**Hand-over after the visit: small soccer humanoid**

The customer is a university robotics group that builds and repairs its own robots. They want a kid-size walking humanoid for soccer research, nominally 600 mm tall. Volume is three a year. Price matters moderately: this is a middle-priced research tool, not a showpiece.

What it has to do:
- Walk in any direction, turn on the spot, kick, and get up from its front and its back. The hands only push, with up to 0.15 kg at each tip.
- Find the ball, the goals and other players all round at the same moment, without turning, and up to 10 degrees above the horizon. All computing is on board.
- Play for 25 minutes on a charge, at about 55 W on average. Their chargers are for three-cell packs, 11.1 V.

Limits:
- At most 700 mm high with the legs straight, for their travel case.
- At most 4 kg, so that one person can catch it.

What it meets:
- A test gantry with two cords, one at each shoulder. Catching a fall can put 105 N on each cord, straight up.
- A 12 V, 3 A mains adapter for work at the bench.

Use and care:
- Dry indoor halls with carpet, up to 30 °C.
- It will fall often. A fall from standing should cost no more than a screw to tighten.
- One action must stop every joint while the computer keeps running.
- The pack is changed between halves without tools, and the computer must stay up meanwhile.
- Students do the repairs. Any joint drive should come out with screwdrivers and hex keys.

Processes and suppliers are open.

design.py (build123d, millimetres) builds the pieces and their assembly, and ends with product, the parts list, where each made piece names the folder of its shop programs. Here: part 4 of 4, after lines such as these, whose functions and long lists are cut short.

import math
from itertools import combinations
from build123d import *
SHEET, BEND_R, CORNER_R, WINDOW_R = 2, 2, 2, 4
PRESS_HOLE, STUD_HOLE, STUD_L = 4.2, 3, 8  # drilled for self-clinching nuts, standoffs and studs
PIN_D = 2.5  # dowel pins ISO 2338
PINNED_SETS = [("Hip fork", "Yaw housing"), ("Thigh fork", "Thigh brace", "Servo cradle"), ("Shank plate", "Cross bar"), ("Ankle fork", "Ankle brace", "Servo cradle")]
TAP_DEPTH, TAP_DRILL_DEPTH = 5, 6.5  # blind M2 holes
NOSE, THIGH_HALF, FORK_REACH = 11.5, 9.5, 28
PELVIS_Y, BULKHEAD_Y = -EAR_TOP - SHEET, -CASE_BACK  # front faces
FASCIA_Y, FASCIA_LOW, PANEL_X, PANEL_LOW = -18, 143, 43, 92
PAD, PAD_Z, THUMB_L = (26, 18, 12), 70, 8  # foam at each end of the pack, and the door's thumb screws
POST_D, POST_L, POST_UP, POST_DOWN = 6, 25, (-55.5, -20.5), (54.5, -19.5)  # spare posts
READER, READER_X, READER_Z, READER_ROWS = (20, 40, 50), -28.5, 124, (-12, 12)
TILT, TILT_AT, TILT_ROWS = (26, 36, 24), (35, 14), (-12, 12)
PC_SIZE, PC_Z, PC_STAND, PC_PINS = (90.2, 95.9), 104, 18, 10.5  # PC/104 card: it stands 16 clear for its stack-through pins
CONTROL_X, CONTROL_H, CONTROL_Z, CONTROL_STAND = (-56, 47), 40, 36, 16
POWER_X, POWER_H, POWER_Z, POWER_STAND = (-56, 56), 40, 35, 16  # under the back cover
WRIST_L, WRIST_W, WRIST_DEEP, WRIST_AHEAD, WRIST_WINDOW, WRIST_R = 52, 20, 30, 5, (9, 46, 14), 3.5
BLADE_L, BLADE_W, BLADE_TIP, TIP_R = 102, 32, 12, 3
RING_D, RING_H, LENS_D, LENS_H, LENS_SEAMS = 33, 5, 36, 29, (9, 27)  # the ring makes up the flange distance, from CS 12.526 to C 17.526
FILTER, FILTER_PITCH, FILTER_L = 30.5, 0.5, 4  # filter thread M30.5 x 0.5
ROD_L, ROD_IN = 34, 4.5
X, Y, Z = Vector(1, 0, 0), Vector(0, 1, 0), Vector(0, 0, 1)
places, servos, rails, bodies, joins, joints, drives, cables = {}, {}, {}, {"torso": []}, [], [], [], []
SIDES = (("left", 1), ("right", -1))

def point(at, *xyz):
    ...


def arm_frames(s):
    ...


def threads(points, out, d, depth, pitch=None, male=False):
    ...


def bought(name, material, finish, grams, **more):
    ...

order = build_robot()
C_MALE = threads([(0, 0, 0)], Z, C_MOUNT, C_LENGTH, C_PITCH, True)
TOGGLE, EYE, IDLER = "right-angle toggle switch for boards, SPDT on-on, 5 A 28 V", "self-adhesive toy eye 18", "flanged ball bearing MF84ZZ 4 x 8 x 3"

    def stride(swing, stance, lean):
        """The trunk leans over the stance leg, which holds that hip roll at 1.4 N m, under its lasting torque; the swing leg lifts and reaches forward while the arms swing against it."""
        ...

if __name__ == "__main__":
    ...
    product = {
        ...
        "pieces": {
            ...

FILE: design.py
            "Lens": bought("C-mount lens 8 mm, filter thread M30.5 x 0.5", "aluminium", "black paint", 60, threads=C_MALE + threads([(0, 0, LENS_H)], Z, FILTER, FILTER_L + 1, FILTER_PITCH)),
            "Eye": bought(EYE, "PS", "#f4f4f4 plastic", 0.5), "Pupil": bought(EYE, "PS", "black plastic", 0.1),
            "Computer": bought("PC/104 single board computer, 500 MHz, USB and serial ports, 5 V 8 W", "FR4", "green plastic", 170),
            "Card reader": bought("CompactFlash card reader, USB mini-B socket, 5 V", "steel", "nickel", 45, threads=threads([(0, 0, z) for z in READER_ROWS], Y, 3, TAP_DEPTH)),
            "Radio": bought("wireless network adapter, USB, 5 V 1 W", "ABS", "#e8e0d0 plastic", 10),
            "Tilt sensor": bought("three-axis accelerometer unit, 5 V", "aluminium", "#d9803c paint", 28, threads=threads([(0, y, 0) for y in TILT_ROWS], -Z, 2.5, TAP_DEPTH)),
            "Gyro module": bought("rate gyroscope module 300 deg/s, sensing about the normal of its board, 5 V", "FR4", "#a9cf9c plastic", 2),
            "Pitch gyro module": bought("rate gyroscope module 300 deg/s, sensing about an axis in the plane of its board, 5 V", "FR4", "#a9cf9c plastic", 2),
            "Speaker": bought("miniature speaker, 20 across and 4 deep, 32 ohm 0.25 W", "steel", "#55555a paint", 2.5),
            "Toggle switch": bought(TOGGLE, "PBT", "#2f7fd0 plastic", 3), "Toggle lever": bought(TOGGLE, "brass", "chrome", 0.8),
            "Battery": bought("lithium polymer pack 3S, 11.1 V, 2.2 Ah, 30 C, with 60 A protection board and thermistor", "lithium polymer", "#2c2c36 plastic", 185),
            "Battery strap": bought("hook-and-loop strap 15 x 160", "fabric", "#303030 fabric", 2),
            "Post": bought("aluminium round spacer M3 x 25, threaded, outside 6", "aluminium", "aluminium", 1.5, threads=threads([(0, 0, POST_L)], Z, 3, POST_L)),
            "Chest spacer": bought("aluminium round spacer M3 x 35, threaded, outside 6", "aluminium", "aluminium", 2, threads=threads([(0, 0, 0)], -Z, 3, BULKHEAD_Y - FASCIA_Y - SHEET)),
            "Supply plug": bought("latched two-pole plug and socket for 4 mm2 leads, 55 A", "PA6", "#eeeadf plastic", 9), "Bus plug": bought("latched four-pole signal plug", "PA6", "#f2f0e4 plastic", 1.5),
            "Bench plug": bought("latched three-pole plug and socket for 0.5 mm2 leads, 5 A, which does not mate with the pack's", "PA6", "#eeeadf plastic", 6),
            "Mirror rod": {"bought": f"ROD M3x{ROD_L}"}, "Nut M2": {"bought": "ISO4032 M2"}, "Nut M3": {"bought": "ISO4032 M3"}, "Clinch nut": {"bought": "CLINCH M2.5"}, "Stud": {"bought": f"STUD M3x{STUD_L}"},
            "Door nut": {"bought": "CLINCH M3"}, "Thumb screw": bought(f"knurled thumb screw DIN 464 M3 x {THUMB_L}, with collar, head 12 x 7.5", "steel", "blackened steel", 3.8, threads=threads([(0, 0, 0)], Z, 3, THUMB_L, male=True)),
            **{f"Pin {PIN_D}x{n}": {"bought": f"ISO2338 {PIN_D}x{n}"} for n in (6, 8)},
            **{f"Standoff M3x{n}": {"bought": f"STANDOFF M3x{n}"} for n in (POWER_STAND, PC_STAND, CONTROL_STAND)},
            **{f"Cap screw {size}": {"bought": f"ISO4762 {size}", "finish": "zinc steel"} for size in ("M2x5", "M2x10")},  # class 12.9, zinc flake
            **{f"Screw {size}": {"bought": f"ISO7045 {size}", "finish": "stainless steel"} for size in ("M2x5", "M2x6", "M2x10", "M2.5x5")},
            **{f"Screw {size}": {"bought": f"ISO7380 {size}", "finish": "stainless steel"} for size in ("M2.5x6", "M2.5x8", "M2.5x10", "M3x6", "M3x8", "M3x20")},
        },
        "bodies": bodies, "joins": joins, "joints": joints, "drives": drives, "cables": cables, "order": order,
        "balances": True,
        "tolerances": {"together": [list(pair) for pieces in PINNED_SETS for pair in combinations(pieces, 2)]},
        "tools": [{"on": f"Forearm blade-{k}", "at": point(arm_frames(s)["forearm"], FORK_REACH + BLADE_L, s * WRIST_W / 2, WRIST_AHEAD), "payload_kg": 0.15} for k, s in ((1, 1), (2, -1))],  # the hands push and don't grip
        "show": [
            {"move": stride("left", "right", 6), "seconds": 0.8},
            {"move": stride("right", "left", 6), "seconds": 0.9},
            {"move": {"right hip pitch": -10, "right knee": 85, "right ankle pitch": 0, "right hip yaw": 0, "left shoulder roll": 30, "right shoulder roll": 30}, "seconds": 0.8},
            {"move": {"right hip pitch": 50, "right knee": -15, "right ankle pitch": -10, "left shoulder pitch": 60, "right shoulder pitch": -45}, "seconds": 0.6},
            {"move": {**{joint: 0 for joint in stride("right", "left", 0)}, "left shoulder roll": 75, "right shoulder roll": 75, "left elbow": 70, "right elbow": 70}, "seconds": 1},
            {"move": {"left shoulder pitch": 135, "right shoulder pitch": 135, "left shoulder roll": 15, "right shoulder roll": 15, "left elbow": 20, "right elbow": 20}, "seconds": 1},
            {"move": {f"{side} {joint}": 0 for side, _ in SIDES for joint in ("shoulder pitch", "shoulder roll", "elbow")}, "seconds": 1},
        ],
        "spec": {"grams": 3150,
                 "size": [None, None, 600], "volts": 11.1, "watts": 55, "run_hours": 0.42,
                 "loads": [{"on": f"Hanging lug-{k}", "newtons": 105, "way": [0, 0, 1]} for k in (1, 2)]},
    }
